We're a start-up, and three solar contractors have agreed to take our first machines next season. They can't find people to carry panels all day. I need a tracked robot that drives down the lane between rack rows with a pallet of panels on board and lays them on the racks, one a minute. Plan for 60 machines a year. We want to sell at €350,000, so aim for a build cost under €200,000. A steel fabrication shop will build it, and they won't carry any dedicated tool above €15,000.

Panels are 2,278 x 1,134 x 30 mm and up to 45 kg. They come standing on their long edge on pallets of up to 1,500 kg, about 1,170 deep. The pallet has runners in the middle and 1,115 mm to each side, with an entry 160 mm high. Lanes are 3 m clear. The middle of a panel can lie 3 m from the lane's middle, 0.7 to 2 m up, tilted up to 25° toward or away from the lane. One side per pass is fine. Contractors will bolt on their own tools later, so give them an ISO 9409-1-125-6-M10 face.

There's no power on site. It makes its own, 30 kW, on the 540 V DC system our service people know, and works ten hours on one fill. Expect dust, rain and 40 °C. It should do 3 km/h on the level, climb 20 % with a full pallet, and stay under 50 kPa average ground pressure. Our trailer takes 8 t without panels and 6.5 m of length. People walk around it, so stopping and person detection must reach PL d.

**Design reasoning**

## What the lane and the pallet demand

The hard case is a low panel, 0.7 m up and 3 m out, tilted 25° away from the lane. With the wrist 0.76 m above the glass, the wrist centre must get 3.0 + 0.76 × sin 25° = 3.32 m from the lane's middle, at a height of 1.39 m.

The panels arrive on edge and leave nearly flat. The pallet puts 1.5 t ahead of the tracks, and the arm hangs its load out to one side.

## Turn the pack, not the panel

| Choice | Taken | Alternative, and why it loses |
|---|---|---|
| Presenting panels | Fork tips the pallet back 80°, so panels lie almost flat | Picking from the standing pack: the wrist must be 4.1 m ahead of the arm's axis. It reaches 3.47 m |
| Arm's place across | 540 mm off the middle, toward the rack | On the middle line it reaches 3.10 m at the low panel, and 3.32 is needed |
| Arm's place along | On a pedestal through the roof | On the deck ahead of the house: the fork moves about 1 m forward, and the pallet's lever ahead of the front wheels grows from 1.3 to 2.3 m |
| Power | Generator, with a battery between | Generator alone: tracks 22, arm 15, hydraulics 4 and compressor 1.5 make 42.5 kW when all run at once, against 33 |
| Arm | Own castings round bought reducers and servos | A factory arm of this reach is quicker to get, but many weigh 2 t or more. This one is about 1.1 t; 2 t would bring the machine to 8.0 t, all that the trailer takes |

The own arm is the largest schedule risk. That it can be ready for next season isn't shown; a schedule is still to be drawn up. Buying the reducers, servos, final drives and track chains keeps the rest of the work short.

## Tracks and deck

The wheels stand 2.73 m apart and the shoes are 400 wide. With a cautious 7.1 t plus the pallet, pressure is 8.6 × 9.81 / (2 × 2.73 × 0.4) = 39 kPa. Shoes of 300 would give 52 and miss.

On a 20 % slope with 10 % rolling resistance the tracks need 84 kN × 0.296 = 25 kN. The drives give 2 × 4.5 kN m / 0.25 m = 36 kN. Speed there falls to 22 kW / 25 kN = 0.9 m/s at best. The recoil spring stops at 74 kN, above the 72 kN of a track backing at peak torque.

The deck is a grid of 180 x 80 hollow section on four posts. The fork hangs on its front joist, and two nose beams carry that load back. If the side rails take no share, each nose beam sees about 26 kN m and 175 MPa at its rear end with a full pallet tipped fully forward. S355 leaves a factor of 2.0. Walls of 5 mm would leave 1.4, so these beams and the deck beams behind them have 8: 1.4 × 156 cm³ / 108 cm³ = 2.0.

The joists between them have 8 mm walls too. At the front posts they pass the moment on as 26 kN m / 172 mm = 151 kN above and below. Above, the 4 mm floor is welded across the joint and shares it: 151 kN / (80 × 12) mm² = 157 MPa, where joist walls of 4 would see 236. The floor is S235 and yields first, at 1.5 times that load; wall and floor together hold 80 × (8 × 355 + 4 × 235) N = 302 kN, a factor of 2.0. Below, the 25 mm deck feet are welded across it.

A hydraulic leg at the rear corner on the rack side steadies the machine while the arm reaches out. It gives 31 kN at 100 bar and reaches 120 mm below the tracks.

## Fork

Level, the tines lie 78 to 128 mm above the ground, inside the 160 entry. Each is 100 x 50 bar: 7.36 kN × 577 mm / 41,700 mm³ = 102 MPa. The tine runs through the heel, and side plates lap tine and backrest to take the moment round the corner.

Load and fork need (1,500 × 0.94 + 290 × 0.5) × 9.81 = 15 kN m. Two 80/45 rams pulling at 100 bar on their shortest lever, 264 mm, give 18 kN m, and the pump reaches 160 bar. Each port has its own load-holding valve: the rod side carries the load, and with a valve on the base port alone a burst hose would drop the pallet.

## Six axes, with the weight kept inboard

Estimated masses are 315 kg for upper arm and balancer, 190 elbow, 77 forearm, 25 wrist and 50 gripper, plus the 45 kg panel.

| Axis | Needs, kN m | Drive gives, rated |
|---|---|---|
| J1 | 2.4: 12.1 of tilting moment × 0.196 on the slope | 4.2 |
| J2 | 5.4: 10.0 with the arm level, less 4.6 from the balancer | 6.5 |
| J3 | 3.6 | 4.9 |
| J4 | 0.71: 95 kg × 9.81 × 0.76 m | 0.97 |
| J5 | 0.71 | 0.82 |
| J6 | turns about 38 kg m², so 12 rad/s² is available | 0.46 |

Without the gas balancer, J2 falls short. J1's main bearing is bought for 20 kN m of tilting against 12.1 at rest. At rest the pedestal's walls see less than 15 MPa. It passes through the roof with a 4 mm gap under a rubber collar, so the arm doesn't load the sheet-metal house.

Each kilogram at the wrist costs J2 31 N m, so the housings beyond the elbow are aluminium. Closer in, the price aim decides for ductile iron.

The gripper has eight 125 mm cups in two circuits. Either four hold 4 × 12,270 mm² × 0.06 MPa = 2.9 kN, against 0.44 kN of panel.

## Pieces, for 60 a year and no large tools

| Family | Material | Process, and what it asks |
|---|---|---|
| Track frames, deck, fork | S355, with floor plates and light parts in S235 | Sawn hollow section, cut and bent plate, welded; pin bores made in line after welding |
| House frame, roof, ladder, cage | S235 | Sawn tube with square ends, cut and folded sheet |
| Doors and rear corners | DC01, 2 mm | Laser and brake, with the corners rolled; only the small corner caps are pressed |
| Arm base, turret, upper arm, elbow | ductile iron | Sand cast: draft, cores, 4 mm of stock on main faces |
| Forearm, wrist body, tilt housing | A356 | Sand cast and machined |
| Wrist cheeks, motor lid | 6061-T6 plate | Laser cut, fits milled |
| Pins, tool flange | C45 | Turned |
| Gripper spines and bars | aluminium profile and tube | Sawn, drilled |

Bought: track groups, rollers, final drives, tensioners, generator, battery, inverters, robot controller, servos, reducers, rams, cups, sensors and arm jacket.

## Heat, dust, cables and hoses

A firewall parts engine and fuel from the electrics, which get filtered air from a fan. A duct leads the radiator's hot air to its door grille. Doors close on sponge seals. The control and valve boards are lacquered on both sides, with their plugs masked, because damp and fine dust can still get in where the cables do.

The generator charges a 538 V, 65 kWh battery, which feeds tracks, arm and hydraulics. Arm cables and air rise inside the pedestal, pass through J1's hollow reducer and hang in loops at shoulder and elbow, under the jacket. Hoses to the rams run below the deck between the tracks. Leads to the side lamps and sonars cross above the shoes in steel conduits.

## Building and servicing it

1. Weld and paint undercarriage, deck and house.
2. Fit rollers, drives and tracks, then bolt on deck and pedestal.
3. Pin on the fork, bolt the heavy units to the deck and lower the house over them.
4. Build the arm from its base outward, each reducer before its motor.
5. Fit gripper and cables, zero the joints at their gauge holes, then fit the jacket.

Five top-hung doors open the house for service. The tensioner comes with its spring already held compressed.

## Check against the brief

| Target | Verdict |
|---|---|
| 45 kg panel, 1,500 kg pallet | Met by the workings above; rough-ground shocks to be tested |
| Panel 3 m out, 0.7 to 2 m up, 25° | Met on the rack side: 3.64 m against 3.32 at the worst panel |
| 3 m lane | Met: fork 2.28 m, about 2.5 m with the gripper across |
| One panel a minute | To be tested; aligning will take most of it |
| 3 km/h; 20 % | Met: 3.6 km/h; pull is enough, stability to be tested |
| 50 kPa | Met: 39 |
| 8 t, 6.5 m | Met: aim 6.2 t, cautious estimate 7.1; 5.1 m tipped back, 5.9 at worst while tipping |
| 30 kW, 540 V | Not shown at 40 °C: the charger passes 56 A × 538 V = 30 kW, where 45 A would give 24. At 95 % it draws 30 / 0.95 = 32 kW, and the generator gives 33. That leaves about 1 kW, so the output of both is to be tested hot |
| Ten hours | Met on paper: 32 kW × 10 h × 0.28 l/kWh = 90 l, tank 106 l |
| Dust, rain, 40 °C | To be tested |
| PL d | Scanners, radio stop and safety controller are rated for it; the whole chain is to be assessed |
| ISO 9409 face | Met: six M10 on a 125 mm circle, with the 80 mm pilot |
| €200,000 build, €15,000 tools | Not costed; iron castings, sawn tube and folded sheet serve them |

Weak spots, and what must change where they can hurt someone:
- The fork's heel is only 28 mm above the ground with the tines level.
- J2 to J6 have electronic limits and no hard stops. J2 and J3 swing the heavy arm near people, so both need them, and that need is missed.
- Stop buttons are on the front edges and both rear corners; with one corner bare, the rear of that side would have only the radio stop and scanners. The tail itself has no button: whether those on the corners, 240 mm ahead of it, are near enough is for the risk assessment to settle before release.
- The large doors' gas springs give 290 N m against 280. At 0 °C that falls to 290 × 273 / 293 = 270, and an open door can sink onto someone. They need stronger springs or a prop that locks; neither is in the model yet.

Open point, not in the model that follows:
- The missing stops at J2 and J3 hold up its release. The energy of the arm at full speed with its motor still pushing, the buffers that take it and their seats in the castings are to be worked out.

design.py (build123d, millimetres) builds the pieces and their assembly, and ends with product, the parts list, where each made piece names the folder of its shop programs. Part 1 of 7:

FILE: design.py
"""Tracked solar module installation robot: crawler, power house, tipping fork, jacketed six-axis arm and suction gripper."""

import math
from collections import namedtuple
from functools import cache

from build123d import *

MODULE_L, MODULE_W, MODULE_T = 2278, 1134, 30
PITCH = {3: 0.5, 4: 0.7, 5: 0.8, 6: 1, 8: 1.25, 10: 1.5, 12: 1.75, 16: 2, 20: 2.5, 22: 1.5, 48: 5}  # ISO 261; M22 is the fine thread of panel switches
CLEAR = {3: 3.4, 4: 4.5, 5: 5.5, 6: 6.6, 8: 9, 10: 11, 12: 13.5, 16: 17.5, 20: 22}  # ISO 273 medium
SPOT = {8: 15, 10: 18, 12: 22, 16: 28, 20: 40}  # spot faces and counterbores
STOCK, DRAFT, FACE_DRAFT = 4, 2, 1  # machining stock and draft of the castings; faces that are machined have the least
CLAMP_D = 9  # holes by which castings are screwed to the machine table


def polar(r, angle):
    return r * math.cos(math.radians(angle)), r * math.sin(math.radians(angle))


def ring(pcd, count, start=None, centre=(0, 0)):
    """A bolt circle; without a start angle it straddles the axes."""
    spots = [polar(pcd / 2, (180 / count if start is None else start) + k * 360 / count) for k in range(count)]
    return [(centre[0] + u, centre[1] + v) for u, v in spots]


def grid(us, vs):
    return [(u, v) for u in us for v in vs]


def both(v, centre=0):
    return centre - v, centre + v


# ---- Undercarriage. x runs toward the rear from the front of the house; a track's own y is measured from its middle.
TRACK_Y, SHOE_W, LINK_PITCH, LINKS, TEETH = 880, 400, 135, 52, 23
PIN_R = LINK_PITCH / 2 / math.sin(2 * math.pi / TEETH)  # a link is the chord over two teeth: every second gap of the sprocket takes a bush
RAIL_IN, SHOE_IN, SHOE_OUT, BUSH_D, RAIL_Y = 32, 30, 56, 36, (35, 65)  # from the line of the pins
WHEEL_Z, SPROCKET_X = PIN_R + SHOE_OUT, 2120
IDLER_X = SPROCKET_X - ((LINKS - TEETH / 2) * LINK_PITCH - 3) / 2
ROLLER_D, ROLLER_HALF, AXLE_D, AXLE_FLAT, AXLE_BOLT_Y = 130, 80, 45, 12, 106
ROLLER_Z, ROLLER_X, TOP_ROLLER = SHOE_OUT + RAIL_IN + ROLLER_D / 2, [-130 + 366 * k for k in range(6)], (810, 522)
PIN_PLAY, SEAL_D, IDLER_HUB = 0.08, 80, 90  # rollers and idlers run in oil behind face seals of that size
LEDGE_Y, LEDGE_Z = (86, 146), (ROLLER_Z + AXLE_FLAT, ROLLER_Z + AXLE_FLAT + 20)
FRAME_X, FRAME_HALF, FRAME_T, FRAME_TOP, FRAME_FLAT, FRAME_SLOPE = (-240, 1835), 130, 8, 444, 58, 30
COLLAR_T, END_PLATE_T, GUARD_RIB = 20, 10, (60, 15)
GUARD_PLATE_X, GUARD_PLATE_Z, GUARD_PLATE_T, SLIDE_HALF, SLIDE_Y = (-660, FRAME_X[0] - COLLAR_T), (LEDGE_Z[1], 400), 10, 35, (96, 121)
SLIDE_PLAY, GUIDE_BAR = 1.5, 25  # above, below and beside each idler bracket, for guides that are left as welded
BRIDGE_X, BRIDGE_SPOTS, PISTON_SPOTS, PISTON_T, PISTON_THREAD = (-375, -325), grid(both(sum(SLIDE_Y) / 2), both(18)), grid(both(45), (0,)), 15, 20
# Recoil spring, 8.5 active coils and 526 free, 637 N/mm: 42 kN fitted and 74 at the stop, against 36 and 72 from a track that backs at rated and peak torque
SPRING_X, SPRING_D, SPRING_WIRE, RECOIL = (45, 505), 170, 34, 50
BULKHEAD_X, SEAT_D, SEAT_SPOTS, VALVE_X = (530, 550), 96, grid(both(68), (0,)), -25  # the grease valve lies behind the frame's covers
COVER_X, COVER_Z, LASHING_X, LASHING_Z = both(118), (205, 350), (-140, 1680), 275
COVER_SPOTS = grid(both(100), (COVER_Z[0] + 18, COVER_Z[1] - 18))
DRIVE_PILOT, DRIVE_SPOTS, DRUM_D, DRUM_SPOTS, SPROCKET_T, DRIVE_PLATE_T = 220, ring(272, 12), 250, ring(295, 12), 25, 35  # final drive
CROSS_X, CROSS_Z, POST_Y, PAD_SPOTS = (250, 1500), (200, 400), 520, grid(both(155), both(70))

# ---- Deck and house
HALF_W, NOSE_X, TAIL_X, CORNER_R = 1100, -910, 2800, 130
FLOOR_Z, FLOOR_T, DECK_H, DECK_W = 900, 4, 180, 80
DECK_Z = (FLOOR_Z - FLOOR_T - DECK_H, FLOOR_Z - FLOOR_T)
JOIST_X, INNER_Y = (CROSS_X[0], 600, 1200, CROSS_X[1], 2150), 420
MARKER_X, SONAR_X, LAMP_Z, TAIL_SONAR_Y = (-372, 2215), (-613, 2463), 810, both(840)
CREASE_Z, ROOF_Z, LEAN, SKIN_T, SEAM = 2065, 2255, 50, 2, 4
CORNER = (TAIL_X - CORNER_R, HALF_W - CORNER_R)  # the middle of a round corner
SEAM_X, TAIL_DOOR_Y, WALL_T, POST = (1437, 2458), (-590, 790), 3, 50
DOOR_W = (SEAM_X[0] - WALL_T - SEAM, SEAM_X[1] - SEAM_X[0] - SEAM, TAIL_DOOR_Y[1] - TAIL_DOOR_Y[0])  # front, grille and tail door
LATCH_X, LATCH_Z, LATCH_SPOTS = (1065, 512, 650), 1018, grid(both(80), both(50))
GRILLES = (((482, 926), (1262, 1853)), ((960, 1320), (1335, 1725)))  # on the grille door and the tail door
SLOT_PITCH, SLOT_W = 22, 12  # 0.14 m2 out and 0.33 in: the radiator's 1 m3/s loses 80 Pa
INTAKE_X, INTAKE_Z = ((80, 335), (365, 620)), (1110, 1990)  # on the far rear door, all behind the firewall
HATCHES = (((195, 840), (1152, 1650)), ((995, 1315), (1738, 1985)))
HATCH_HINGES, HATCH_LOCKS = [(x, HATCHES[0][1][0]) for x in (277, 510, 743)] + [(x, HATCHES[1][1][0]) for x in (1037, 1273)], [(510, 1619), (1155, 1952)]
RIB_X, DOOR_RAIL_Z, KNEE_T, HINGE_X = (28, 48), (2005, 2045), 6, 60  # in a door's own frame
STRUT_LOW, STRUT_HIGH = (-62, 1225), (-12, 2025)  # shut, the gas spring pushes just past the hinge; it takes the door over from 20 degrees
SILL_T, SILL_H, SILL_IN, SILL_OUT = 4, 60, 55, 100
JAMB_W, JAMB_LOW, SPONGE_T, SQUEEZE, EAVE_Y, EAVE_T, REBATE, REBATE_T, HATCH_SQUEEZE = 26, FLOOR_Z + 25, 6, 2, (-15, 5), 5, 8, 4, 1.5  # the seals behind doors and hatches
LADDER_X, LADDER_Y, LADDER_Z, RUNG_Z, STAY_Z = 2900, (-930, -630), (740, 2200), [1000 + 275 * k for k in range(5)], (800, 1005, 1935)
STAY_H, STAY_PAD, STAY_PAD_T, LADDER_RAIL_X = 60, (70, 100), 4, 2850
CAGE_X, CAGE_Y, CAGE_Z, CAGE_BAR = [TAIL_X + 15 + 170 * k for k in range(3)], (815, 975), [945 + 262 * k for k in range(4)], 30
STRAP_Y, STRAP_Z, STRAP_T = 935, [1240 + 370 * k for k in range(3)], 5  # the bolts in the far corner, beside the cage
STRAP_SPOTS = grid((STRAP_Y,), STRAP_Z)
HANDRAILS = ((1990, -930, 510, 290), (2130, -560, 260, 150))  # x, y, span and height
HANDRAIL_D, EXHAUST, EXHAUST_D, BEACON, LIDAR = 32, (2485, -450), 70, (1500, -190), (110, -770)
LEG, LEG_W, LEG_Z = (2640, 940), 160, (330, 420)
LEG_STROKE, SLEEVE_TOP, LEG_PLATE_T, LEG_SPOTS = 450, 1150, 25, ring(150, 4)  # it reaches 120 below the tracks
LEG_WAY, LEG_FLANGE_T = 104, 20  # the cylinder hangs inside the leg; lifted by 830 it is free, and is tilted out through the tail door
LEG_PIN, LEG_PIN_AT = 12, [(0, 385)]  # the rod pushes on the foot, and lifts the leg by this pin, which goes in below the sleeve
CORNER_STOP, FRONT_STOPS = (2560, 1500), grid(both(1005), (1560,))  # stop buttons on both rear corners and at both edges of the front wall
FAN, FAN_W, FAN_SPOTS = (0, 1850), 292, grid(both(154), both(120))  # on the front wall
# A safety scanner hangs under the nose and one under the tail. They look out 630 above the ground, and their fields meet on both sides
SCANNER_AT, SCANNER_SPOTS, SCANNER_PAD_T = grid((NOSE_X + 5 + DECK_W / 2, TAIL_X - DECK_W / 2), (0,)), grid(both(22), both(66)), 10
CONDUIT_X, CONDUIT_Y, CONDUIT_D = (-490, 2340), (580, 900), 25  # the leads of lamps and sonars cross the tracks in these, close under the floor

# ---- Fork. Its own x runs along the backrest, its z along the tines; EAR is the pivot in that frame.
TIP, TIP_RANGE = 80, (-10, 90)  # from -4 down, the tines follow ground that falls away
PIVOT, EAR = (-973, 698), (-30, -180)  # level, the tines lie 78 to 128 above the ground, and pass under the pallet's deck at 160
BACK_X, BACK_Z, HEEL_X, PAD_T = (-600, 915), (100, 180), (-700, -600), 10
SIDE_Y, TINE_TOP, PALLET_T, RUNNER_H, STACK = 1115, 1390, 60, 160, 20
TINE_T, TINE_ROOT, HEEL_PLATE_T, HEEL_LAP, SADDLE_X, SADDLE_T = 50, BACK_Z[0] - 10, 10, 210, (-190, 290), 15
RAM_Y, RAM_FOOT, RAM_EYE = 250, (CROSS_X[0], CROSS_Z[1] + 100), (360, BACK_Z[0] - 150)
PIVOT_D, LUG_T, EAR_T = 50, 25, 50
PIVOT_BUSH = (PIVOT_D, 60, 24, 70, 5)
LUG_CLAMPS, EAR_CLAMPS = [(40, 110), (20, 60), (70, -10)], [(-45, 230), (20, 230), (-10, 90)]  # tooling holes
PEG_Z, SPACER_Z, TIE_X, STRIP_X = (640, 820, 1090), (220, 730, 1340), (150, BACK_X[1] - 25), (0, 690)

# ---- Inside the house
PEDESTAL_W, COLUMN_W, COLUMN_T, PEDESTAL_TOP, BED_X, CHARGER_Z = 720, 500, 6, 27, 250, 1500
GENSET, BATTERY, CABINET, PUMP, COMPRESSOR, STARTER, TANK = (2150, -180), (720, -130), (520, -640), (1540, -130), (1510, 560), (290, 520), (2190, 705)
UNIT_SPOTS = {GENSET: grid(both(340), both(500)), BATTERY: grid(both(570), both(200)), CABINET: grid(both(410), both(150)), PUMP: grid(both(130), both(220)),
              COMPRESSOR: grid(both(140), both(230)), STARTER: grid(both(140), both(215)), TANK: grid(both(385), both(90))}
TANK_L, TANK_W, TANK_H, TANK_T = 700, 280, 560, 3
RACK_X, RACK_Y, RACK_TOP, RACK_T = (990, 1710), -450, 2100, 6
RACK_FEET = grid((1050, 1350, 1650), (RACK_Y - 50,))
HV_BOX, AUX_INVERTER, TRACK_INVERTERS, CONVERTER, CONTROL_BOX = (1170, 1880), (1530, 1880), ((1170, 1500), (1530, 1500)), (1170, 1130), (1530, 1130)
RACK_SPOTS, RACK_POST_X, COMPUTER, COMPUTER_SPOTS = grid(both(140), both(90)), (1100, 1600), (1350, 1685), grid(both(140), both(30))
DUCT, DUCT_SIZE, DUCT_T, RADIATOR_Y = (2143, 1558), (476, 616), 1.5, -680
DUCT_SPOTS = grid(both(180), both(DUCT_SIZE[1] / 2 + 18))
CONTROL_BOARD, VALVE_BOARD, CONTROL_LID_SPOTS = (160, 100), (100, 70), grid(both(110), both(80))
BOARD_T, BOARD_HOLE = 1.6, 3.2
EARTH_BAR, EARTH_STUDS, EARTH_H = (1300, -391), [40 * k for k in range(-2, 3)], 36
FLOOR_WAYS = [(1350, -720), (1340, 180)]  # for the cables and hoses that go below
SAFETY_BOX, RADIO = (1350, 1440), (1350, 1200)  # behind the rack, under the computer
FUSE_BOX, FUSE_Y, FUSE_STAND_T = (1160, 970), -826, 6  # just inside the near front door
FEED_FUSE, FEED_FUSE_SPOTS = (1230, 977), grid(both(47), (0,))  # on the rack, right under the converter's output
FIREWALL_X, FIREWALL_T, FIREWALL_WAYS, CABLE_WAY_D = 1767, 1.5, [(170, 1265), (305, 1720), (845, 1735)], 102
KERB_Y, KERB_H, KERB_T, DRAINS, DRAIN_D = 904, 40, 4, [(1800, 535), (2570, 535), (1920, -600), (2570, -600)], 30  # the floor of the engine bay is a tray that drains between the tracks

# ---- Gripper: z = 0 is the tool flange, y runs along the spine.
COLUMN_H, COLUMN_D, ADAPTER_T = 215, 89, 12
SPINE_L, SPINE_W, SPINE_X = 1860, 80, both(60)
BAR_Y, BAR_L, BAR_H, CUP_X, CUP_D, CUP_Z = (-765, -255, 255, 765), 740, 60, both(330), 125, -498
ADAPTER_SPOTS, TRAY_SPOTS, CAMERA_Y, RANGER_Y = grid(SPINE_X, both(120)), grid(SPINE_X, (385, 760)), -1215, 0  # the range finder finds the top of the pack; the camera looks past the module's end
HOOD_T, HOOD_Y, HOOD_TOP, HOOD_SPOTS = 1.5, (350, SPINE_L / 2 + 4), (70, -115), grid((420, 860), (-COLUMN_H - SPINE_W / 2,))
EJECTOR_AT, VALVE_BOARD_AT = grid(both(50), (500,)), (0, 680)
BOOM_T, BOOM_SPOTS, CAMERA_SPOTS = 10, grid(SPINE_X, (-910, -840)), grid(SPINE_X, (CAMERA_Y,))
VALVE_BOX, VALVE_BOX_SPOTS, VALVE_LID_SPOTS = (132, 102, 50), grid(both(76), both(30)), grid(both(59), both(44))
GLAND_Z, GLANDS = 34, (((-40, 4), (-14, 9), (40, 4)), ((-10, 5), (10, 6)))  # place and cable, in its inner and its outer wall

# ---- Arm. Each link has x forward, y to its left and z up.
ARM_X, ARM_Y, ARM_Z = 900, 540, 2265  # middle of the foot, toward the side that faces the rack
BASE_H, SHOULDER_X, SHOULDER_Z = 160, 300, 340
UPPER_L, ELBOW_Z, FORE_L, FLANGE_X = 1250, 280, 1900, 260
POSE = (192, 3, 14, 3, 81, 15)
MIDDLE = (90, 0, 0, 0, 0, 0)  # the controller's zero: turned to the rack, upper arm upright, forearm and wrist level
LIMITS = ((-170, 170), (-65, 140), (-115, 70), (-300, 300), (-130, 130), (-300, 300))  # about that zero; J3 is positive as the forearm falls

Servo = namedtuple("Servo", "frame plate pcd m pilot shaft shaft_l motor_l brake_l encoder_l kw kg")
LARGE = Servo(180, 20, 200, 12, 114.3, 35, 79, 210, 60, 50, 5.5, 28)  # J1 and J3, 26 N m
LONG = LARGE._replace(motor_l=245, kw=7, kg=33)  # J2, 33 N m
MEDIUM = Servo(130, 14, 145, 8, 110, 22, 55, 150, 45, 40, 2, 11)  # J4, 9.5 N m
SMALL = Servo(110, 12, 130, 8, 95, 19, 45, 140, 45, 35, 1.8, 7.5)  # J5 and J6, 6 N m
PILOT_H, PLUG_H = 5, 16
GearScrew = namedtuple("GearScrew", "m length web")  # it holds an input gear by its web against the end of the keyed shaft
GEAR_SCREWS = {LARGE.shaft: GearScrew(12, 30, 12), SMALL.shaft: GearScrew(6, 16, 5)}  # in the shaft's centre thread, DIN 332-D

# Cycloidal reducers: z = 0 is the seat of the case, whose pilot is sunk below it; the output face is at high.
Reducer = namedtuple("Reducer", "od pilot sunk flange high out hole pinion offset case_m case_spots out_m out_spots ratio nm kg")
R1 = Reducer(470, 400, 25, 45, 100, 380, 112, 36, -155, 12, ring(436, 24), 16, [polar(155, s * (55 + 14 * k)) for s in (1, -1) for k in range(6)], 190, 4900, 95)
R2 = Reducer(395, 335, 25, 40, 100, 300, 0, 50, 0, 12, ring(365, 24), 16, ring(230, 12), 230, 7000, 85)
R3 = Reducer(325, 275, 20, 35, 100, 245, 0, 50, 0, 10, ring(300, 24), 12, ring(180, 18), 230, 4900, 57)
R4 = Reducer(284, 236, 15, 30, 70, 216, 52, 22, 65, 10, ring(260, 12), 10, ring(184, 12), 120, 1500, 28)  # the forearm tilts it with 2.1 kN m at rest and 3.7 in motion
R5 = Reducer(208, 170, 12, 25, 65, 150, 0, 24, 0, 8, ring(190, 12), 10, ring(100, 12), 121, 1000, 13)
R6 = Reducer(183, 148, 12, 22, 58, 130, 0, 28, 0, 8, ring(166, 12), 8, ring(100, 12), 90, 600, 8.5)
RECESS, PILOT_PLAY, SPIGOT_PLAY, CORD = 5, 0.16, 0.06, 3.55  # the pilot of each link on an output flange, its play and that of the forearm's spigot; O-ring cord
TILTING = {1: 20, 2: 11, 3: 9, 4: 4, 5: 2.5, 6: 1.7}  # kN m that the main bearings are bought for, and twice that in an emergency stop
PIPE_SEALS = {1: (120, 150, 12), 4: (60, 75, 8)}  # ISO 6194, on the centre pipes of the hollow reducers
# A gear cover lies between link and reducer at J4 and J5. It shuts the grease in, and carries the input gear in a double-row bearing 3204.
GEAR_COVER_T, GEAR_ROOM, GEAR_WALL, COVER_SPIGOT = 34, 5, 31, {4: 216, 5: 90}
INPUT_BEARING, INPUT_SEAT, INPUT_SEAL, INPUT_CLIP = (20, 47, 20.6), 46.98, (25, 40, 7), (19, 27, 1.2)
STUB_D, STUB_Z, GEAR_WAY, SEAL_LIP, RETAINER_T, RETAINER_SPOTS, RETAINER_THREAD = 16, (-80, -56), 30, 2, 3, ring(60, 4), 11

FOOT_W, FOOT_T, FOOT_SPOTS = 700, 42, grid(both(300), both(200)) + grid(both(200), both(300))
BASE_CLAMPS = ring(436, 4, 30), grid(both(285), both(285))  # in the seat and in the foot
FOOT_DOWELS, FOOT_DOWEL = grid(both(322), (0,)), 20
BASE_FLOOR = (102, 120)  # it holds the grease of J1
STOP_R, STOP_PIN, STOP_SEAT, STOP_FACE = 290, (42, 70), (38, 50), 4  # the stop pins of J1, one in the base and one in the turret, meet at 172 each way
DISC_D, DISC_T, J1_SEAT, CABLE_BORE = 440, 40, 46, 110  # turret
J1_PAD, TURRET_CLAMPS = ((-255, -55), both(105)), grid((-275,), both(75))
CHEEK, CHEEK_D = 40, 430  # half thickness over the seats of motor and reducer
PLUG_SPOTS = [(0, -103), (0, 103)]  # grease fill and drain
ARM_IN, ARM_MID, ARM_OUT = RECESS - CHEEK - R2.high, -220, -300  # upper arm: inner face, parting and outer face
HUB_D, HUB_CUP, HUB_FLOOR = (400, 300), (296, 216), -180  # at shoulder and elbow
BEAM_ROWS, BEAM_T, BEAM_WALL = [(0, 330), (450, 270), (900, 232), (UPPER_L, 240)], 146, 14  # height and width
BEAM_ROOM, WINDOW_Z, WINDOW_D = (130, UPPER_L - 108), (400, 900), 100
BEAM_CLAMPS = grid(both(38), WINDOW_Z)
CRANK, HORN, BALANCER_FACE = (-155, -75), (-346, 26), -340  # balancer pins on upper arm and turret
PIN_D, PIN_SEAT, PIN_THREAD = 25, 38, 34  # their shoulders are sunk in bored seats, which take the bending
J4_SEAT, J5_SEAT = 780, -160  # of their reducers
BARREL_X, BARREL_D, BARREL_RIM = (100, J4_SEAT - GEAR_COVER_T), 240, 260  # elbow housing
DRAIN_Z, BARREL_LUG_X, BARREL_CLAMPS = 190, (434, 446), ring(158, 4, 39, (0, ELBOW_Z)) + ring(158, 4, 51, (0, ELBOW_Z))
KEY_HOLE = [(J4_SEAT + sum(STUB_Z) / 2, ELBOW_Z + 15)]  # for the key that tightens the J4 coupling on the pinion
LID_T, LID_SPOTS, LID_HOLE = 20, [polar(114, a) for a in (45, 135, 180, 225, 315)], (-52, 0)
LID_DOWELS = [polar(114, a) for a in (70, 205)]
DOWEL_PLAY, DOWEL_RUN = 0.05, 1  # a dowel's play in the flanges of forearm and column and across the slots of lid and cheeks, and its room each way along those
DOWEL_POSITION = 0.03  # the zone for the holes of the wrist dowels, which are both round to back up the screws at the peak torque of J4
FORE_X, FORE_D, FORE_RIM, FORE_T = (J4_SEAT + R4.high, 1440), 124, (230, 204), 20  # forearm tube
FORE_SPOTS, FORE_NECK, FORE_SPIGOT, FORE_DOWELS, FORE_DOWEL = ring(168, 6, 30), 148, 124, ring(168, 2, 0), 12
WRIST_X, WRIST_Y, WRIST_H = (FORE_X[1], 1680), (J5_SEAT - GEAR_COVER_T, 100), 100  # wrist body
WRIST_SPOTS, WRIST_DOWELS = grid((1465, 1655), both(84)), grid((1560,), both(84))
WRIST_WAY, WRIST_CLAMPS = 70, ring(48, 6)
DRIVE_CHEEK_T, SUPPORT_CHEEK_T, WRIST_HOLE = 20, 15, (1500, 0)
PULLEY_TEETH, BELT_PITCH, BELT_W, BELT_L, BELT_SET = (30, 40), 5, 20, 790, 4  # the J5 motor slides so far each way, to fit and tension the belt
J5_MOTOR_X = FORE_L - (BELT_L - BELT_PITCH * sum(PULLEY_TEETH) / 2) / 2
GUARD_X, GUARD_Z, GUARD_H, GUARD_T, GUARD_SPOTS = (1528, 1955), 57, 38, 1.5, grid((1705, 1775), both(74))
YOKE_IN, YOKE_OUT, YOKE_D, YOKE_X = 70, 95, 172, (130, 167)  # tilt housing
SUPPORT_BEARING, SUPPORT_SEAT, TRUNNION_SPOTS = (100, 140, 20), 139.97, ring(130, 4)  # 61920 in a seat N7
TOOL_D, TOOL_PILOT, TOOL_SPOTS, TOOL_DOWEL = 160, 80, ring(125, 6, 30), [(62.5, 0)]  # ISO 9409-1-125-6-M10

# Holes in the rims of the links: the way that the rim faces, its level and the spot.
# Across each joint two gauge holes lie in line at the controller's zero, where the two pins of the mastering gauge enter them
GAUGE_D, GAUGE_DEEP = 6, 8
GAUGES = {"base": [("-X", -252, (0, 148))], "turret": [("+Y", DISC_D / 2, (0, 24)), ("+X", SHOULDER_X + 214, (-20, SHOULDER_Z))], "upper arm": [("+X", 198, (-150, 0)), ("-X", -148, (-150, UPPER_L))],
          "elbow": [("-X", -169, (-30, 0)), ("+Z", ELBOW_Z + R4.od / 2, (BARREL_X[1] - 15, 0))], "forearm": [("+Z", FORE_RIM[0] / 2, (FORE_X[0] + FORE_T / 2, 0))],
          "cheek": [("+Z", R5.od / 2 + 6, (FORE_L, WRIST_Y[0] - DRIVE_CHEEK_T / 2))], "wrist": [("+Z", YOKE_D / 2, (0, -84)), ("+Z", (R6.od + 5) / 2, (YOKE_X[1] - 8, 0))], "tool": [("+Y", TOOL_D / 2, (0, -29))]}
PORT_M, PORT_DEEP = 10, 12  # grease goes in at one port and out at the other; the last number is where the drilling ends
PORTS = {1: [(way, s * 255, (0, BASE_FLOOR[1] + 7), s * 180) for way, s in (("-X", -1), ("+X", 1))],
         **{n: [(way, s * r.od / 2, (0, -r.sunk - GEAR_ROOM), s * (r.pilot / 2 - 1)) for way, s in (("-Y", -1), ("+Y", 1))] for n, r in ((4, R4), (5, R5))},
         6: [(way, s * (R6.od + 5) / 2, (YOKE_X[0] + 14, 0), s * (SMALL.pilot / 2 - 2)) for way, s in (("-Z", -1), ("+Z", 1))]}
CLIP_D, CLIP_H, CLIP_THREAD, CLIP_DEEP = 38, 45, 12, 17  # the clamps that hold the cable bundle on each side of J2 and J3
CLIPS = {"turret": [("-X", SHOULDER_X - CHEEK_D / 2, (-10, SHOULDER_Z)), ("+Z", SHOULDER_Z + CHEEK_D / 2, (SHOULDER_X, -10))],
         "upper arm": [("+Y", ARM_MID + BEAM_T / 2, spot) for spot in ((-92, 300), (-55, 815))], "elbow": [("-X", -(R3.od + 15) / 2, (8, 0))]}


# ---------------------------------------------------------------- Features. Spots across X are (y, z), across Y (x, z), across Z (x, y).
ADD, CUT = Mode.ADD, Mode.SUBTRACT
WAY = {"X": Vector(1, 0, 0), "Y": Vector(0, 1, 0), "Z": Vector(0, 0, 1)}
CENTRE = [(0, 0)]


def level(axis, at):
    return {"X": Plane.YZ.offset(at), "Y": Plane.XZ.offset(-at), "Z": Plane.XY.offset(at)}[axis]


def point(axis, at, spot=(0, 0)):
    return level(axis, at).from_local_coords(spot)


def prism(axis, a, b, sketch, mode=ADD, taper=0):
    """Extrudes a flat sketch from a to b along the axis."""
    extrude(level(axis, a) * sketch, amount=abs(b - a), dir=WAY[axis] * math.copysign(1, b - a), taper=taper, mode=mode)


def discs(d, spots=CENTRE):
    with BuildSketch() as s:
        with Locations(*spots):
            Circle(d / 2)
    return s.sketch


def oval(long, wide, spot):
    with BuildSketch() as s:
        with Locations(spot):
            Ellipse(long / 2, wide / 2)
    return s.sketch


def oblong(us, vs, r=0):
    with BuildSketch() as s:
        with Locations((sum(us) / 2, sum(vs) / 2)):
            size = abs(us[1] - us[0]), abs(vs[1] - vs[0])
            RectangleRounded(*size, r) if r else Rectangle(*size)
    return s.sketch


def outline(corners, r=0):
    """A polygon; a corner may carry a radius of its own as a third number."""
    flat = [c[:2] for c in corners]
    clockwise = sum(p[0] * q[1] - q[0] * p[1] for p, q in zip(flat, flat[1:] + flat[:1])) < 0
    with BuildSketch() as s:
        Polygon(*(flat[::-1] if clockwise else flat), align=None)
        for c in corners:
            if radius := (c[2] if len(c) > 2 else r):
                fillet(s.vertices().sort_by_distance((*c[:2], 0))[0], radius)
    return s.sketch


def link_shape(a, da, b, db):
    """Two circles and the tangents between them."""
    way = math.degrees(math.atan2(b[1] - a[1], b[0] - a[0]))
    side = math.degrees(math.acos((da - db) / 2 / math.dist(a, b)))
    rim = lambda c, d, angle: Vector(*c) + Vector(*polar(d / 2, way + angle))
    with BuildSketch() as s:
        with BuildLine():
            ThreePointArc(rim(a, da, side), rim(a, da, 180), rim(a, da, -side))
            Line(rim(a, da, -side), rim(b, db, -side))
            ThreePointArc(rim(b, db, -side), rim(b, db, 0), rim(b, db, side))
            Line(rim(b, db, side), rim(a, da, side))
        make_face()
    return s.sketch


def block(xs, ys, zs, mode=ADD, r=0):
    prism("Z", *zs, oblong(xs, ys, r), mode)


def rod(axis, d, a, b, spots=CENTRE):
    prism(axis, a, b, discs(d, spots))


def bore(axis, d, a, b, spots=CENTRE):
    prism(axis, a, b, discs(d, spots), CUT)


def tapped(axis, m, a, b, spots=CENTRE):
    """Blind threads from a to b, drilled three pitches deeper."""
    bore(axis, m, a, b, spots)
    bore(axis, round(m - PITCH[m] + 0.001, 1), a, b + math.copysign(3 * PITCH[m], b - a), spots)


def slot_ends(dowels):
    """The centres of the slot at the second dowel, which points at the first."""
    first, second = (Vector(*spot) for spot in dowels)
    return [tuple(second + (first - second).normalized() * run)[:2] for run in both(DOWEL_RUN)]


def hole_and_slot(axis, d, a, b, dowels):
    """The first dowel places a plate, and the second only keeps it from turning."""
    start, end = slot_ends(dowels)
    bore(axis, d, a, b, dowels[:1])
    prism(axis, a, b, link_shape(start, d + DOWEL_PLAY, end, d + DOWEL_PLAY), CUT)


def into(way, at, depth):
    """Start and end of a hole in a face that looks that way."""
    return at, at - depth if way[0] == "+" else at + depth


def rim_hole(d, way, at, spot, depth, tip=0.3):
    """It ends in the drill's point, which is so many diameters long."""
    turned(way[1], [(across, into(way, at, deep)[1]) for across, deep in ((0, -2), (d, -2), (d, depth), (0, depth + tip * d))], spot, CUT)


def rim_holes(link=None, joint=None):
    """A link's gauge holes and the threads for its cable clamps, and a joint's grease ports."""
    for way, at, spot in GAUGES.get(link, ()):
        rim_hole(GAUGE_D, way, at, spot, GAUGE_DEEP)
    for way, at, spot in CLIPS.get(link, ()):
        tapped(way[1], 10, *into(way, at, CLIP_DEEP), [spot])
    for way, at, spot, end in PORTS.get(joint, ()):
        rim_hole(PORT_M, way, at, spot, PORT_DEEP, 0)
        rim_hole(PORT_M - PITCH[PORT_M], way, at, spot, abs(at - end))


def turned(axis, profile, spot=(0, 0), mode=ADD):
    """Revolves a closed profile of (diameter, place along the axis)."""
    across = level(axis, 0).x_dir
    plane = Plane(point(axis, 0, spot), x_dir=across, z_dir=across.cross(WAY[axis]))
    revolve(plane * outline([(c[0] / 2, *c[1:]) for c in profile]), Axis(plane.origin, WAY[axis]), mode=mode)


def cone(axis, d, a, b, spot=(0, 0), mode=ADD):
    """A boss or recess of a casting: d at a, with draft toward b."""
    turned(axis, [(0, a), (d, a), (d - 2 * abs(b - a) * math.tan(math.radians(DRAFT)), b), (0, b)], spot, mode)


def drafted(axis, parting, faces, sketch, draft=DRAFT):
    """A web or pad of a casting that tapers from the parting to each of its faces."""
    for face in faces:
        prism(axis, parting, face, sketch, taper=draft)


def roofed(across, along, half):
    """The outline that gives draft to two faces that lie along the pull: they are at across, half from the parting."""
    rise = half * math.tan(math.radians(FACE_DRAFT))
    lo, hi = across
    corners = [(lo, -half), (hi, -half), (hi + rise, 0), (hi, half), (lo, half), (lo - rise, 0)]
    return outline([c[::-1] for c in corners] if along == "u" else corners)


def hexagon(af, spots=CENTRE):
    with BuildSketch() as s:
        with Locations(*spots):
            RegularPolygon(af / 2, 6, major_radius=False)
    return s.sketch


def folded(corners, t, r):
    """The section of a sheet that is bent at each corner of its middle line; a corner may carry its own inner radius."""
    points = [Vector(*c[:2]) for c in corners]
    ways = [(q - p).normalized() for p, q in zip(points, points[1:])]
    left, right = [], []
    for k, p in enumerate(points):
        a, b = ways[max(k - 1, 0)], ways[min(k, len(ways) - 1)]
        out = Vector(-a.Y - b.Y, a.X + b.X) * (t / 2 / (1 + a.dot(b)))
        inner, turn = (corners[k][2] if len(corners[k]) > 2 else r), a.cross(b).Z
        radii = (0, 0) if abs(turn) < 1e-9 else (inner, inner + t) if turn > 0 else (inner + t, inner)
        left.append(((p + out).X, (p + out).Y, radii[0]))
        right.append(((p - out).X, (p - out).Y, radii[1]))
    return outline(left + right[::-1])


def box_tube(axis, us, vs, wall, a, b):
    """A hollow section to EN 10219."""
    prism(axis, a, b, oblong(us, vs, 2 * wall))
    prism(axis, a, b, oblong((us[0] + wall, us[1] - wall), (vs[0] + wall, vs[1] - wall), wall), CUT)


def shifted(spots, centre):
    return [(centre[0] + u, centre[1] + v) for u, v in spots]


def seats(frame, way, at, spots=CENTRE):
    """Places whose z points along way ("+X" to "-Z"): screws with their heads that way."""
    axis, sign = way[1], 1 if way[0] == "+" else -1
    return [frame * Location(Plane(point(axis, at, s), x_dir=level(axis, 0).x_dir, z_dir=WAY[axis] * sign)) for s in spots]


def threads(axis, m, a, b, spots=CENTRE, male=False):
    return [{"male": male, "d": m, "pitch": PITCH[m], "from": list(point(axis, a, s)), "to": list(point(axis, b, s))} for s in spots]


# ---------------------------------------------------------------- Standard parts
# Screws in tapped holes and plain nuts are set with threadlocker, and motor flanges, output flanges and grease plugs with liquid gasket; neither is drawn
CAP_HEAD = {3: 5.5, 4: 7, 5: 8.5, 6: 10, 8: 13, 10: 16, 12: 18, 16: 24, 20: 30}
HEX_HEAD = {6: (10, 4, 5.2), 8: (13, 5.3, 6.8), 10: (16, 6.4, 8.4), 12: (18, 7.5, 10.8), 16: (24, 10, 14.8), 20: (30, 12.5, 18), 48: (75, 30, 38)}  # flats, head, nut


@cache
def make_cap_screw(m, length):  # ISO 4762
    with BuildPart() as p:
        turned("Z", [(0, -length), (m - 1.2, -length), (m, 0.6 - length), (m, 0), (CAP_HEAD[m], 0), (CAP_HEAD[m], 0.9 * m), (0.9 * CAP_HEAD[m], m), (0, m)])
        prism("Z", 0.45 * m, m, hexagon(0.8 * m), CUT)
    return p.part


@cache
def make_bolt(m, length):  # ISO 4017
    with BuildPart() as p:
        turned("Z", [(0, -length), (m - 1.2, -length), (m, 0.6 - length), (m, 0), (0, 0)])
        prism("Z", 0, HEX_HEAD[m][1], hexagon(HEX_HEAD[m][0]))
    return p.part


@cache
def make_button_screw(m, length):  # ISO 7380
    with BuildPart() as p:
        turned("Z", [(0, -length), (m - 1.2, -length), (m, 0.6 - length), (m, 0), (1.75 * m, 0), (1.75 * m, 0.1 * m), (1.4 * m, 0.35 * m), (0.75 * m, 0.55 * m), (0, 0.55 * m)])
        prism("Z", 0.2 * m, m, hexagon(0.6 * m), CUT)
    return p.part


@cache
def make_set_screw(m, length):  # ISO 4026
    with BuildPart() as p:
        turned("Z", [(0, -length), (0.7 * m, -length), (m, 0.15 * m - length), (m, 0), (0, 0)])
        prism("Z", -0.6 * m, 0, hexagon(m / 2), CUT)
    return p.part


@cache
def make_nut(m):  # ISO 4032
    with BuildPart() as p:
        prism("Z", 0, HEX_HEAD[m][2], hexagon(HEX_HEAD[m][0]))
        bore("Z", m, 0, HEX_HEAD[m][2])
    return p.part


@cache
def make_lock_nut(m):  # ISO 7040
    flats, _, high = HEX_HEAD[m]
    with BuildPart() as p:
        add(make_nut(m))
        turned("Z", [(m, high), (0.94 * flats, high), (0.8 * flats, 1.2 * m), (m, 1.2 * m)])
    return p.part


@cache
def make_dowel(d, length):  # ISO 2338
    with BuildPart() as p:
        turned("Z", [(0, 0), (d - 1.2, 0), (d, 0.6), (d, length - 0.6), (d - 1.2, length), (0, length)])
    return p.part


@cache
def make_shoulder_screw(d, length, m, thread):  # ISO 7379; the shoulder's end is at z = 0
    with BuildPart() as p:
        turned("Z", [(0, -thread), (m - 1.2, -thread), (m, 0.6 - thread), (m, 0), (d, 0), (d, length), (1.5 * d, length), (1.5 * d, length + 0.65 * d), (0, length + 0.65 * d)])
        prism("Z", length + 0.2 * d, length + d, hexagon(d / 2), CUT)
    return p.part


@cache
def make_ring(inside, outside, width):
    """A plain bush, spacer or bearing ring."""
    with BuildPart() as p:
        turned("Z", [(inside, 0), (outside - 0.6, 0), (outside, 0.3), (outside, width - 0.3), (outside - 0.6, width), (inside, width)])
    return p.part


@cache
def make_flanged_bush(inside, outside, length, flange, t):  # ISO 4379, s6 outside; the flange stands on z = 0
    with BuildPart() as p:
        turned("Z", [(inside, -length), (outside - 1, -length), (outside + 0.06, 1 - length), (outside + 0.06, 0), (flange, 0), (flange, t), (inside + 1, t), (inside, t - 0.5)])
    return p.part


@cache
def make_o_ring(inside):
    with BuildPart() as p:
        Torus((inside + CORD) / 2, CORD / 2)
    return p.part


@cache
def make_grease_plug():  # DIN 908, M10
    with BuildPart() as p:
        turned("Z", [(0, -8), (9, -8), (10, -7.5), (10, 0), (14, 0), (14, 3), (0, 3)])
        prism("Z", -2, 3, hexagon(5), CUT)
    return p.part


@cache
def make_shaft_seal(inside, outside, width):  # ISO 6194; it stands on z = 0, with its lip toward the grease above
    with BuildPart() as p:
        turned("Z", [(inside + 2, 0), (outside - 1, 0), (outside + 0.2, 0.6), (outside + 0.2, width), (outside - 3, width), (outside - 3, 2), (inside + 5, 2), (inside + 5, width - 1), (inside + 1, width - 1), (inside, width - 2), (inside, width - 2.5)])
    return p.part


@cache
def make_circlip(groove, outside, t):  # DIN 471
    with BuildPart() as p:
        rod("Z", outside, 0, t)
        bore("Z", groove, 0, t)
        block(both(1.5), (0, outside), (0, t), CUT)
    return p.part


@cache
def make_cable_clamp():
    """A hinged, rubber-lined ring on a stud; the bundle passes along x."""
    with BuildPart() as p:
        rod("Z", 10, -CLIP_THREAD, 0)
        prism("Z", 0, CLIP_H, hexagon(17))
        rod("X", CLIP_D + 12, -11, 11, [(0, CLIP_H)])
        bore("X", CLIP_D, -11, 11, [(0, CLIP_H)])
    return p.part


Ram = namedtuple("Ram", "bore rod tube closed pin eye wide neck nose play", defaults=[0.2])  # neck and nose: from the pins to the barrel and to the rod


def ram_eye(ram, x, reach):
    prism("Y", *both(ram.wide / 2), discs(ram.eye, [(x, 0)]))
    block((x, x + reach), both(ram.wide / 2), both(min(0.4 * ram.eye, 0.6 * ram.rod)))
    bore("Y", ram.pin + ram.play, *both(ram.wide / 2), [(x, 0)])


def rod_port(ram):
    return ram.closed - ram.nose - 0.15 * ram.tube - 70


@cache
def make_barrel(ram, ports=False):
    """The body of a cylinder or gas spring: its eye lies along y at the origin, the rod leaves toward +x."""
    front, wall = ram.closed - ram.nose - 0.15 * ram.tube, 0.25 * ram.tube
    with BuildPart() as p:
        turned("X", [(0, ram.neck), (0.95 * ram.tube, ram.neck), (ram.tube, ram.neck + 2), (ram.tube, front - 2), (0.95 * ram.tube, front), (ram.rod + 0.1, front),
                     (ram.rod + 0.1, front - 2 * wall), (ram.bore, front - 2 * wall), (ram.bore, ram.neck + wall), (0, ram.neck + wall)])
        ram_eye(ram, 0, ram.neck + 1)
        if ports:  # a load-holding valve on each port, and the pipes by which each side's pressure opens the other's valve
            for x in (ram.neck + 45, rod_port(ram)):
                block(both(35, x), both(25), (ram.bore / 2 + 1, ram.tube / 2 + 32), r=4)
            rod("X", 8, ram.neck + 45, rod_port(ram), grid(both(12), (ram.tube / 2 + 20,)))
    return p.part


@cache
def make_piston_rod(ram):
    tail = ram.neck + 0.25 * ram.tube + 1
    with BuildPart() as p:
        rod("X", ram.bore - 0.1, tail, tail + 0.45 * ram.tube)
        rod("X", ram.rod, tail, ram.closed - ram.nose)
        ram_eye(ram, ram.closed, -ram.nose - 1)
    return p.part


def stroke_of(ram):
    return ram.closed - ram.neck - ram.nose - 1.35 * ram.tube - 1


def ram_places(ram, a, b, pin):
    """Barrel and rod between the pins a and b."""
    way = (b - a).normalized()
    at = Location(Plane(a, x_dir=way, z_dir=way.cross(pin)))
    return at, at * Pos((b - a).length - ram.closed, 0, 0)


# ---------------------------------------------------------------- Undercarriage
def track_line(offset):
    """The run of the chain, that far outside its pins: round the sprocket, over the top roller and round the idler."""
    wheels = [(Vector(SPROCKET_X, WHEEL_Z), PIN_R + offset), (Vector(*TOP_ROLLER), ROLLER_D / 2 + RAIL_IN + offset), (Vector(IDLER_X, WHEEL_Z), PIN_R + offset)]
    pairs = list(zip(wheels, wheels[1:] + wheels[:1]))
    outs = [math.degrees(math.atan2((q - p).Y, (q - p).X) - math.acos((r - s) / (q - p).length)) for (p, r), (q, s) in pairs]
    rim = lambda wheel, angle: wheel[0] + Vector(*polar(wheel[1], angle))
    edges = []
    for k, (wheel, after) in enumerate(pairs):
        sweep = (outs[k] - outs[k - 1]) % 360
        edges += [Edge.make_three_point_arc(*(rim(wheel, outs[k - 1] + sweep * part) for part in (0, 0.5, 1))), Edge.make_line(rim(wheel, outs[k]), rim(after, outs[k]))]
    return edges


def track_pins():
    """The first pin lies at the back of the sprocket. Round the wheels a link spans more than its own length of arc."""
    edges, pins, chord = track_line(0), [], TEETH * LINK_PITCH / (4 * math.pi * PIN_R)
    lengths = [e.length * (1 if e.geom_type == GeomType.LINE else chord) for e in edges]
    for k in range(LINKS):
        run = (chord * PIN_R * math.pi / 2 + k * sum(lengths) / LINKS) % sum(lengths)
        for edge, length in zip(edges, lengths):
            if run <= length:
                pins.append(edge @ (run / length))
                break
            run -= length
    return pins


@cache
def make_track():
    """Sealed chain with triple-grouser shoes."""
    pins = track_pins()
    half = LINK_PITCH / 2 - 1.5
    grousers = [(u + du, v) for u in (48, 0, -48) for du, v in ((9, SHOE_IN + 8), (5, SHOE_OUT), (-5, SHOE_OUT), (-9, SHOE_IN + 8))]
    shoe = [(-half, SHOE_IN), (half, SHOE_IN), (half, SHOE_IN + 8), *grousers, (-half, SHOE_IN + 8)]

    def on_link(k, u, v):
        along = (pins[k] - pins[k - 1]).normalized()
        return tuple((pins[k] + pins[k - 1]) / 2 + along * u + Vector(along.Y, -along.X) * v)[:2]

    rail = outline([on_link(k, u, SHOE_IN + 1) for k in range(LINKS) for u in both(half - 2)]) - Face(Wire(track_line(-RAIL_IN)))
    shoes = Sketch([outline([on_link(k, *corner) for corner in shoe]).face() for k in range(LINKS)])
    with BuildPart() as p:
        for side in (1, -1):
            prism("Y", side * RAIL_Y[0], side * RAIL_Y[1], rail)
        rod("Y", BUSH_D, *both(RAIL_Y[1] + 4), [tuple(pin)[:2] for pin in pins])
        prism("Y", *both(SHOE_W / 2), shoes)
    return p.part


@cache
def make_sprocket():
    seat_r, tip = BUSH_D / 2 + 0.6, PIN_R + 14
    with BuildSketch() as gap:
        with BuildLine():
            a, b = (Vector(PIN_R + 0.5, 0) + Vector(*polar(seat_r, angle)) for angle in (112, -112))
            ThreePointArc(a, (PIN_R + 0.5 - seat_r, 0), b)
            Polyline(b, b + Vector(*polar(30, -22)), a + Vector(*polar(30, 22)), a)
        make_face()
    with BuildSketch() as plate:
        Circle(tip)
        with PolarLocations(0, TEETH):
            add(gap.sketch, mode=CUT)
    with BuildPart() as p:
        prism("Z", *both(SPROCKET_T / 2), plate.sketch)
        bore("Z", DRUM_D, *both(SPROCKET_T))
        bore("Z", CLEAR[16], *both(SPROCKET_T), DRUM_SPOTS)
    return p.part


@cache
def make_drive_spindle():
    """The fixed part of a final drive, with its motor and brake; z points outward from the middle of the track."""
    with BuildPart() as p:
        turned("Z", [(0, -480), (170, -480), (180, -430), (DRIVE_PILOT - 0.1, -425), (DRIVE_PILOT - 0.1, -FRAME_HALF), (310, -FRAME_HALF), (310, -106), (DRUM_D, -106), (DRUM_D, -95), (150, -95), (150, -20),
                     (170, -20), (170, 20), (150, 20), (150, 40), (40.1, 40), (40.1, -190), (121, -190), (121, -400), (0, -400)])
        bore("Z", 16, -FRAME_HALF, -106, DRIVE_SPOTS)
        rod("Y", 40, 0, 100, [(0, -455)])  # socket for power, brake and resolver
    return p.part


@cache
def make_drive_rotor():
    with BuildPart() as p:
        turned("Z", [(0, -399.8), (120, -399.8), (120, -190.2), (40, -190.2), (40, 110), (0, 110)])
    return p.part


@cache
def make_drive_drum():
    face = -SPROCKET_T / 2
    with BuildPart() as p:
        turned("Z", [(150.1, -94.5), (DRUM_D, -94.5), (DRUM_D + 10, face - 25), (330, face - 25), (330, face), (DRUM_D - 0.1, face), (DRUM_D - 0.1, 135), (DRUM_D - 14, 142), (150, 142), (140, 150), (0, 150),
                     (0, 110.5), (41, 110.5), (41, 40.5), (150.1, 40.5), (150.1, 20.1), (170.1, 20.1), (170.1, -20.1), (150.1, -20.1)])
        bore("Z", 16, face - 25, face, DRUM_SPOTS)
        prism("Z", 142, 149, hexagon(16, ring(205, 12)))  # the screws of its cover
    return p.part


def frame_section():
    y, top = FRAME_HALF - FRAME_T / 2, FRAME_TOP - FRAME_T / 2
    knee = top - (y - FRAME_FLAT) * math.tan(math.radians(FRAME_SLOPE))
    return [(-y, LEDGE_Z[1]), (-y, knee), (-FRAME_FLAT, top), (FRAME_FLAT, top), (y, knee), (y, LEDGE_Z[1])]


@cache
def make_track_frame():
    with BuildPart() as p:
        prism("X", *FRAME_X, folded(frame_section(), FRAME_T, 20))
        prism("Y", *both(FRAME_HALF), oblong(both(80), (COVER_Z[0] + 30, COVER_Z[1] - 30), 15), CUT)
        bore("Y", 8, *both(FRAME_HALF), COVER_SPOTS)
    return p.part


@cache
def make_bulkhead():
    y, low, top = FRAME_HALF - FRAME_T, WHEEL_Z - SPRING_D / 2, FRAME_TOP - FRAME_T
    with BuildPart() as p:
        prism("X", *BULKHEAD_X, outline([(-y, low), (y, low), (y, top - 50), (45, top - 3), (-45, top - 3), (-y, top - 50)]))
        bore("X", SEAT_D + 1, *BULKHEAD_X, [(0, WHEEL_Z)])
        bore("X", CLEAR[12], *BULKHEAD_X, shifted(SEAT_SPOTS, (0, WHEEL_Z)))
    return p.part

def frame_end(inner):
    """The outline of a plate across the track frame: it stands proud above and outside, and reaches so far inward."""
    top = FRAME_TOP + 8
    return outline([(-inner, LEDGE_Z[0]), (LEDGE_Y[1], LEDGE_Z[0]), (LEDGE_Y[1], top - 30, 10), (80, top, 10), (-80, top, 10), (-inner, top - 30, 10)])


@cache
def make_frame_collar():
    """It ties both idler guards to the frame; the recoil unit passes through it."""
    with BuildPart() as p:
        prism("X", GUARD_PLATE_X[1], FRAME_X[0], frame_end(LEDGE_Y[1]))
        bore("X", SPRING_D + 8, GUARD_PLATE_X[1], FRAME_X[0], [(0, WHEEL_Z)])
    return p.part


@cache
def make_end_plate():
    with BuildPart() as p:
        prism("X", *both(END_PLATE_T / 2), frame_end(FRAME_HALF - 2))
    return p.part


@cache
def make_ledge():
    """The rollers are bolted up against it; y = 0 is the line of their bolts."""
    with BuildPart() as p:
        block(FRAME_X, [y - AXLE_BOLT_Y for y in LEDGE_Y], both(10))
        bore("Z", 16, -10, 10, [(x, 0) for x in ROLLER_X])
    return p.part


@cache
def make_idler_guard():
    with BuildPart() as p:
        prism("Y", *both(GUARD_PLATE_T / 2), oblong(GUARD_PLATE_X, GUARD_PLATE_Z))
    return p.part


@cache
def make_guard_rib():
    """Above and below an idler guard, in line with the frame's shoulder and ledge: they take the side load of a turn."""
    with BuildPart() as p:
        block(GUARD_PLATE_X, both(GUARD_RIB[0] / 2), (0, GUARD_RIB[1]))
    return p.part


@cache
def make_idler_guide():
    with BuildPart() as p:
        block((GUARD_PLATE_X[0] + 10, GUARD_PLATE_X[1]), both(GUIDE_BAR / 2), both(GUIDE_BAR / 2))
    return p.part


@cache
def make_drive_plate():
    """It takes the pull of the chain, which acts beside it."""
    ys = both(DRIVE_PLATE_T / 2)
    with BuildPart() as p:
        prism("Y", *ys, outline([(-455, -105, 10), (-280, -105), (0, -180), (0, 180), (-280, 85), (-455, 85, 10)]))
        rod("Y", 360, *ys)
        bore("Y", DRIVE_PILOT, *ys)
        bore("Y", CLEAR[16], *ys, DRIVE_SPOTS)
    return p.part


@cache
def make_frame_cover():
    with BuildPart() as p:
        prism("Y", -2, 2, oblong(COVER_X, COVER_Z, 12))
        bore("Y", CLEAR[8], -2, 2, COVER_SPOTS)
    return p.part


@cache
def make_lashing_eye():
    with BuildPart() as p:
        prism("X", -7.5, 7.5, outline([(0, -75), (75, -45, 30), (75, 45, 30), (0, 75)]))
        prism("X", -7.5, 7.5, oblong((22, 54), both(30), 15), CUT)
    return p.part


POST_LOW = FRAME_TOP - FRAME_T / 2 + FRAME_T / 2 / math.cos(math.radians(FRAME_SLOPE)) - (AXLE_BOLT_Y - FRAME_FLAT) * math.tan(math.radians(FRAME_SLOPE))
POST_H = TOP_ROLLER[1] - AXLE_FLAT - POST_LOW


@cache
def make_roller_post():
    """It stands on the sloping shoulder of the track frame."""
    drop = 20 * math.tan(math.radians(FRAME_SLOPE))
    with BuildPart() as p:
        prism("X", -60, 60, outline([(-20, drop), (20, -drop), (20, POST_H), (-20, POST_H)]))
        tapped("Z", 16, POST_H, POST_H - 26)
    return p.part


def mirrored(side):
    return side + [(c[0], -c[1], *c[2:]) for c in side[::-1]]


def sealed_hub(half):
    """One end of a wheel's bore, with the recess for its face seal."""
    return [(AXLE_D + 0.1, half - 12), (SEAL_D + 1, half - 12), (SEAL_D + 1, half)]


def sealed_axle(hub, collar, half):
    """An axle with the two collars that carry the face seals."""
    turned("Z", mirrored([(0, half), (AXLE_D - 3, half), (AXLE_D, half - 1.5), (AXLE_D, collar), (SEAL_D + 12, collar), (SEAL_D + 12, hub + 1), (SEAL_D, hub + 1), (SEAL_D, hub - 11.9), (AXLE_D, hub - 11.9)]))


@cache
def make_roller():
    """Its flanges run outside the chain's pins."""
    with BuildPart() as p:
        turned("Z", mirrored([*sealed_hub(ROLLER_HALF), (ROLLER_D + 24, ROLLER_HALF, 2), (ROLLER_D + 24, RAIL_Y[1] + 7), (ROLLER_D, RAIL_Y[1] + 3), (ROLLER_D, RAIL_Y[0] - 3), (90, 18, 10)]))
    return p.part


@cache
def make_roller_axle():
    with BuildPart() as p:
        sealed_axle(ROLLER_HALF, LEDGE_Y[0] - 1, FRAME_HALF)
        for end in (1, -1):
            for side in (1, -1):
                block(both(AXLE_D), (side * AXLE_FLAT, side * AXLE_D), (end * (LEDGE_Y[0] - 1), end * FRAME_HALF), CUT)
        bore("Y", CLEAR[16], *both(AXLE_D), grid((0,), both(AXLE_BOLT_Y)))
    return p.part


@cache
def make_idler():
    tread = 2 * (PIN_R - RAIL_IN) - 0.1
    with BuildPart() as p:
        turned("Z", mirrored([*sealed_hub(IDLER_HUB), (100, IDLER_HUB), (106, 12, 12), (tread - 50, 10, 12), (tread - 36, 68), (tread, 68, 2), (tread, 33), (tread + 20, 26, 3)]))
    return p.part


@cache
def make_idler_axle():
    """With the two brackets that slide between the guides."""
    back = BRIDGE_X[0] - IDLER_X
    with BuildPart() as p:
        sealed_axle(IDLER_HUB, SLIDE_Y[0], SLIDE_Y[1])
        for side in (1, -1):
            block((-60, back), both(SLIDE_HALF), [side * y for y in SLIDE_Y], r=4)
        bore("X", 12, back - 28, back, [spot[::-1] for spot in BRIDGE_SPOTS])
    return p.part


@cache
def make_yoke_bridge():
    with BuildPart() as p:
        block(BRIDGE_X, both(SLIDE_Y[1]), both(SLIDE_HALF - 5))
        bore("X", CLEAR[12], *BRIDGE_X, BRIDGE_SPOTS)
        tapped("X", 12, BRIDGE_X[1], BRIDGE_X[1] - PISTON_THREAD, PISTON_SPOTS)
    return p.part


ROD_END = BULKHEAD_X[1] + 46


@cache
def make_track_adjuster():
    """Piston and grease cylinder, with the collar, the stop sleeve and the threaded rod of the recoil spring."""
    front, collar, stop, guide = BRIDGE_X[1], SPRING_X[0], SPRING_X[1] - RECOIL, SPRING_D - 2 * SPRING_WIRE - 2
    with BuildPart() as p:
        prism("X", front, front + PISTON_T, oblong(both(62), both(28), 12))
        turned("X", [(0, front), (50, front), (50, collar - 220), (80, collar - 220), (80, collar - 22), (SPRING_D, collar - 22), (SPRING_D, collar), (guide, collar),
                     (guide, collar + 30), (70, collar + 45), (70, stop), (48, stop), (48, ROD_END), (44, ROD_END + 2), (0, ROD_END + 2)])
        prism("Y", -75, 75, hexagon(19, [(VALVE_X, 0)]))  # grease valve and bleed screw
        bore("X", CLEAR[12], front, front + PISTON_T, PISTON_SPOTS)
    return p.part


@cache
def make_spring_seat():
    """The rod's nut holds the spring compressed against it, so that the unit goes in and comes out under no load."""
    with BuildPart() as p:
        turned("X", [(49, SPRING_X[1]), (SPRING_D, SPRING_X[1]), (SPRING_D, BULKHEAD_X[0]), (SEAT_D, BULKHEAD_X[0]), (SEAT_D, BULKHEAD_X[1] - 2), (SEAT_D - 4, BULKHEAD_X[1]), (49, BULKHEAD_X[1])])
        bore("X", 12, BULKHEAD_X[0] - 20, BULKHEAD_X[0], SEAT_SPOTS)
    return p.part


@cache
def make_recoil_spring():
    with BuildPart() as p:
        rod("Z", SPRING_D, 0, SPRING_X[1] - SPRING_X[0])
        bore("Z", SPRING_D - 2 * SPRING_WIRE, 0, SPRING_X[1] - SPRING_X[0])
    return p.part


@cache
def make_cross_member():
    with BuildPart() as p:
        box_tube("Y", both(125), CROSS_Z, 6, *both(TRACK_Y - FRAME_HALF))
    return p.part


CAP_Z = (DECK_Z[0] - 45, DECK_Z[0] - 25)


@cache
def make_deck_post():
    with BuildPart() as p:
        box_tube("Z", both(100), both(100), 8, CROSS_Z[1], CAP_Z[0])
    return p.part


@cache
def make_post_cap():
    with BuildPart() as p:
        block(both(195), both(120), CAP_Z, r=20)
        bore("Z", CLEAR[20], *CAP_Z, PAD_SPOTS)
        bore("Z", 30, *CAP_Z)
    return p.part


@cache
def make_deck_foot():
    with BuildPart() as p:
        block(both(195), both(120), (CAP_Z[1], DECK_Z[0]), r=20)
        bore("Z", 20, CAP_Z[1], DECK_Z[0], PAD_SPOTS)
    return p.part


# ---------------------------------------------------------------- Deck
RAIL_INSIDE = HALF_W - DECK_W


@cache
def make_deck_rail():
    with BuildPart() as p:
        box_tube("X", both(DECK_W / 2), DECK_Z, 5, NOSE_X + 5, CORNER[0])
        bore("Y", CLEAR[12], *both(DECK_W / 2), [(x, LAMP_Z) for x in MARKER_X + SONAR_X])
    return p.part
